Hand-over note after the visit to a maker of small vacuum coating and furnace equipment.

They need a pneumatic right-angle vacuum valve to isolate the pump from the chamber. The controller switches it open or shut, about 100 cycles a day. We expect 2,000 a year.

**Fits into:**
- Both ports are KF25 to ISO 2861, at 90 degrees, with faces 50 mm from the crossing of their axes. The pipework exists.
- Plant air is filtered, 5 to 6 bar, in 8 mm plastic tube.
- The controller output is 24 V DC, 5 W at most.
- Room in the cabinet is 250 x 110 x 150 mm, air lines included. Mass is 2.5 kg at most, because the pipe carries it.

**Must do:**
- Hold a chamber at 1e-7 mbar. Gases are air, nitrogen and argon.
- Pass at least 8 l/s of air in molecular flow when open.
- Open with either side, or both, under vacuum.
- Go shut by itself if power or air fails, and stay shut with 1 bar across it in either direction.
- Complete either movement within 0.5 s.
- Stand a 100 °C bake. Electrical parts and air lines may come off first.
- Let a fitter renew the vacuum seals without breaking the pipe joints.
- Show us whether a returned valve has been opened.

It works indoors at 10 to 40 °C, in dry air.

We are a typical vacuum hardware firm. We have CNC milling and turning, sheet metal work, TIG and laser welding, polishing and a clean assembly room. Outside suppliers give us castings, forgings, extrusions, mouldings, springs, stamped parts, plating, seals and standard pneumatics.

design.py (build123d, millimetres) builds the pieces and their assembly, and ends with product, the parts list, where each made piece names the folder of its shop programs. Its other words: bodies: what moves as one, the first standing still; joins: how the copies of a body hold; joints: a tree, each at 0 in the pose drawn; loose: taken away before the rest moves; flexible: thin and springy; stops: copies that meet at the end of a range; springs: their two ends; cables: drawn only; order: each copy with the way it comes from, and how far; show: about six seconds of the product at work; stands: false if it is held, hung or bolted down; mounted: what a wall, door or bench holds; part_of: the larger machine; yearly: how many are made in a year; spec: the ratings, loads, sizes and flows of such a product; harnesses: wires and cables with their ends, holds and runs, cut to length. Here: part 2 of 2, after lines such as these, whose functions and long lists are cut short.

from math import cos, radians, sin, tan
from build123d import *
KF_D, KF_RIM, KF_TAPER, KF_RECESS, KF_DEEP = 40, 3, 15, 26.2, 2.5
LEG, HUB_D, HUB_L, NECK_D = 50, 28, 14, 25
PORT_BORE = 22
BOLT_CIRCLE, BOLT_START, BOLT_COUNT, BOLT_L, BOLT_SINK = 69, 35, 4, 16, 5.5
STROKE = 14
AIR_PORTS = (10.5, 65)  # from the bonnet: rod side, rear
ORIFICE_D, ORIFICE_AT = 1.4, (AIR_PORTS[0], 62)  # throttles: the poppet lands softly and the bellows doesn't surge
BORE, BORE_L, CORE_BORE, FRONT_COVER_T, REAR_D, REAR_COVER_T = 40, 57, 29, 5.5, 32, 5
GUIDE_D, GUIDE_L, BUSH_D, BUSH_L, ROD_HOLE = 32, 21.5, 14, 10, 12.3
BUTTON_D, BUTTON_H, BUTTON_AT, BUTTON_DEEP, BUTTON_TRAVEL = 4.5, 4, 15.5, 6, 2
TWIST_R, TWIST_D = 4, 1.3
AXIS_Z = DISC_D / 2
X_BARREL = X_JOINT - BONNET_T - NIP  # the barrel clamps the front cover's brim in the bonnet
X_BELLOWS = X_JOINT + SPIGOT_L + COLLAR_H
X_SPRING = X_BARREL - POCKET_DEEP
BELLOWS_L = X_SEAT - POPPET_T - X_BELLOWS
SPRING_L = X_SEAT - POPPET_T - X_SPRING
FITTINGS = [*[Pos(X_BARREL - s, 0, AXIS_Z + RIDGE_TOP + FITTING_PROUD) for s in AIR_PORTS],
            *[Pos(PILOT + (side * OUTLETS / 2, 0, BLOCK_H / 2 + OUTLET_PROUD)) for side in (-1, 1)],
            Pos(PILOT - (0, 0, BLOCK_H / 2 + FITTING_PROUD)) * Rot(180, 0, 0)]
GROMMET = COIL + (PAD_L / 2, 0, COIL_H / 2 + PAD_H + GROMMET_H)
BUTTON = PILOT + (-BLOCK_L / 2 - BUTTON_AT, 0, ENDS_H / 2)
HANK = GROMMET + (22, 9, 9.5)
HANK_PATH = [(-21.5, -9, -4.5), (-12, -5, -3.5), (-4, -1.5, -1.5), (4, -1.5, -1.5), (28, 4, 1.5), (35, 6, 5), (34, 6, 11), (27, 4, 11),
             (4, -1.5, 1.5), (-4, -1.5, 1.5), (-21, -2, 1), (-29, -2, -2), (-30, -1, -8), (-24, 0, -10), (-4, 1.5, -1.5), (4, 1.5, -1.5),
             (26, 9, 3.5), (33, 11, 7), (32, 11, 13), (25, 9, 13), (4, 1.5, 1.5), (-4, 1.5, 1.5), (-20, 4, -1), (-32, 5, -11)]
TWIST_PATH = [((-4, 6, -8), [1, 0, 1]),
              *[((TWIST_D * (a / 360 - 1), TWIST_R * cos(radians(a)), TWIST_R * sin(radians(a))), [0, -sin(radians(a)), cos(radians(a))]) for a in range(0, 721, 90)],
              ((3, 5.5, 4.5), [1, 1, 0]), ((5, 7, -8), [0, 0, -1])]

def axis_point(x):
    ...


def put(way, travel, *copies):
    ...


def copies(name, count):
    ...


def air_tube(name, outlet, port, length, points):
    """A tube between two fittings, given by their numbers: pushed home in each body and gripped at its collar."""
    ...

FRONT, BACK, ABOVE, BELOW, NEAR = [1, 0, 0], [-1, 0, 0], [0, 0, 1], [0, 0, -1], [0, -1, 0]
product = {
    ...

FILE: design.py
    "joints": [
        {"name": "lift", "type": "slide", "on": "frame", "moves": "poppet", "at": axis_point(X_SPRING - BUSH_L), "axis": BACK, "range": [0, STROKE]},
        {"name": "override", "type": "slide", "on": "frame", "moves": "button", "at": BUTTON, "axis": BELOW, "range": [0, BUTTON_TRAVEL]},
        # The cap snaps behind the flange's rim and is pulled off by hand before use
        {"name": "uncap", "type": "slide", "on": "frame", "moves": "cap", "at": [0, 0, AXIS_Z + LEG], "axis": ABOVE, "range": [0, 25], "loose": True},
    ],
    "stops": [{"joint": "lift", "at": 0, "between": ["Poppet-1", "Seat port-1"]},  # the spring alone reaches it: the ring takes 150 to 190 N
              {"joint": "lift", "at": STROKE, "between": ["Piston-1", "Bumper-1"]}],
    "springs": [{"copy": "Closing spring-1", "from": ["frame", axis_point(X_SPRING)], "to": ["poppet", axis_point(X_SPRING + SPRING_L)]},
                {"copy": "Bellows-1", "from": ["frame", axis_point(X_BELLOWS)], "to": ["poppet", axis_point(X_BELLOWS + BELLOWS_L)]}],
    "cables": [{"d": TWIST_D, "finish": "white plastic", "through": [["frame", HANK + p, way] for p, way in TWIST_PATH]}],
    "harnesses": [
        air_tube("Opening air", 3, 1, 127, [[-93.5, -35, 115], [-78, -20, 130.5], [-64, -4, 113]]),
        air_tube("Closing air", 4, 2, 107, [[-85, -28, 104], [-102, -15, 121], [-115, -3, 109]]),
        {"name": "Coil leads",
         "ends": {"coil": {"on": "Coil-1", "by": "lead", "at": GROMMET, "out": ABOVE},
                  "supply": {"by": "open", "at": HANK + HANK_PATH[-1], "out": Vector(HANK_PATH[-2]) - HANK_PATH[-1]}},
         "runs": [{"via": ["coil", 0, *[HANK + p for p in HANK_PATH[:-1]], "supply"], "dressed": True}],
         "wires": [["+24V", "supply.1", "coil.1", "AWG22 black", 0.125], ["0V", "supply.2", "coil.2", "AWG22 black", 0.125]]},
    ],
    "order": [
        {"put": ["Body tube-1"]},
        put(ABOVE, 20, "Side port-1"), put(BACK, 20, "Body flange-1"), put(FRONT, 20, "Seat port-1"),
        {"group": "front cover", "steps": [{"put": ["Front cover-1"]}, put(FRONT, 20, "Guide bush-1"), put(BACK, 25, "Rod O-ring-1", "Cover O-ring-1")]},
        {"group": "piston", "steps": [{"put": ["Piston-1"]}, put(FRONT, 20, "Piston O-ring-1", "Stem O-ring-1"), put(BACK, 20, "Guide band-1")]},
        {"group": "rear cover", "steps": [{"put": ["Rear cover-1"]}, put(FRONT, 30, "Rear O-ring-1", "Bumper-1")]},
        {"group": "insert", "steps": [
            {"put": ["Poppet-1"]}, put(FRONT, 15, "Ring retainer-1"), put(BACK, 20, "Stem-1"),
            put(BACK, 115, "Bellows-1"), put(BACK, 75, "Bonnet-1"), put(BACK, 115, "Closing spring-1"),
            put(BACK, 55, "@front cover"), put(BACK, 35, "@piston"), put(BACK, 20, "Piston nut-1"),  # a press holds the cover down by a fork until the nut is tight
            put(ABOVE, 20, "Nut pin-1"),
            put(BACK, 55, "Barrel-1"), put(BACK, 85, *copies("Barrel screw", 4)),
            put(BACK, 40, "@rear cover"), put(BACK, 15, "Circlip-1"),
            put(FRONT, 65, "Bonnet O-ring-1", "Seat O-ring-1")]},
        put(BACK, 65, "@insert"), put(FRONT, 30, *copies("Bonnet screw", BOLT_COUNT)),
        put(NEAR, 20, "Pilot block-1", "Pilot housing-1", "Pilot end cap-1", *copies("Pilot cap screw", 2), "Coil plate-1", "Coil-1", "Coil nut-1", "Override button-1"),
        put(NEAR, 10, *copies("Lock washer", 2)), put(NEAR, 40, *copies("Mounting screw", 2)),
        *[put(BELOW, 20, silencer) for silencer in copies("Silencer", 2)],
        *[put(ABOVE if n < 5 else BELOW, 25, f"Fitting body-{n}", f"Fitting sleeve-{n}", f"Fitting collar-{n}") for n in range(1, 6)],
        put(NEAR, 20, "Tamper label-1"), put(BACK, 20, "Cylinder label-1"), put(ABOVE, 20, "Dust cap-1"),
    ],
    "show": [{"move": {"uncap": 25}, "seconds": 1},
             *2 * [{"move": {"override": BUTTON_TRAVEL}, "seconds": 0.3}, {"move": {"lift": STROKE}, "seconds": 1},
                   {"move": {"override": 0}, "seconds": 0.3}, {"move": {"lift": 0}, "seconds": 0.9}]],
    "stands": False,
    "mounted": ["Seat port-1"],  # in use the line is clamped to the side port too, in place of the cap
    "part_of": "vacuum line",
    "spec": {
        "mates": [["Seat port-1", "KF25 flange", axis_point(LEG), FRONT], ["Side port-1", "KF25 flange", [0, 0, AXIS_Z + LEG], ABOVE]],
        "vacuum": ["Body tube-1", "Seat port-1", "Side port-1", "Body flange-1", "Bonnet-1", "Bellows-1", "Poppet-1", "Ring retainer-1", "Seat O-ring-1", "Bonnet O-ring-1"],
        "bake_c": 120,  # body and cylinder, whose rubber is all FKM; pilot valve, fittings, tubes and cap (60 C) come off first
        "mbar": 1e-8, "range_c": [5, 50], "bar": 1.2, "volts": 24, "watts": 3, "grams": 2000,
        "work": [{"drive": "lift", "by": "fluid", "out": "lift", "travel": STROKE, "newtons": 94, "rated": 457}],  # 4 bar air against 1 bar on the bellows, on top of the springs' 303 N
        "meets": ["air", "N2", "Ar"],
        "loads": [{"in": "Barrel-1", "bar": 7}, {"in": "Body tube-1", "bar": 1.2}, {"on": "Coil-1", "newtons": 250, "way": BELOW}],
        "flows": [{"of": "nitrogen", "bar": 1.2, "in": axis_point(LEG - KF_RIM), "out": [0, 0, AXIS_Z + LEG - KF_RIM],
                   "open": {"lift": STROKE}, "shut": {"lift": 0}, "bore": PORT_BORE},
                  *[{"of": "air", "bar": 7, "in": fitting.position, "out": [X_BARREL - s, 0, AXIS_Z + BORE / 2 - 1], "bore": ORIFICE_D}
                    for fitting, s in zip(FITTINGS, (AIR_PORTS[0], BORE_L - 1))]],
    },
}
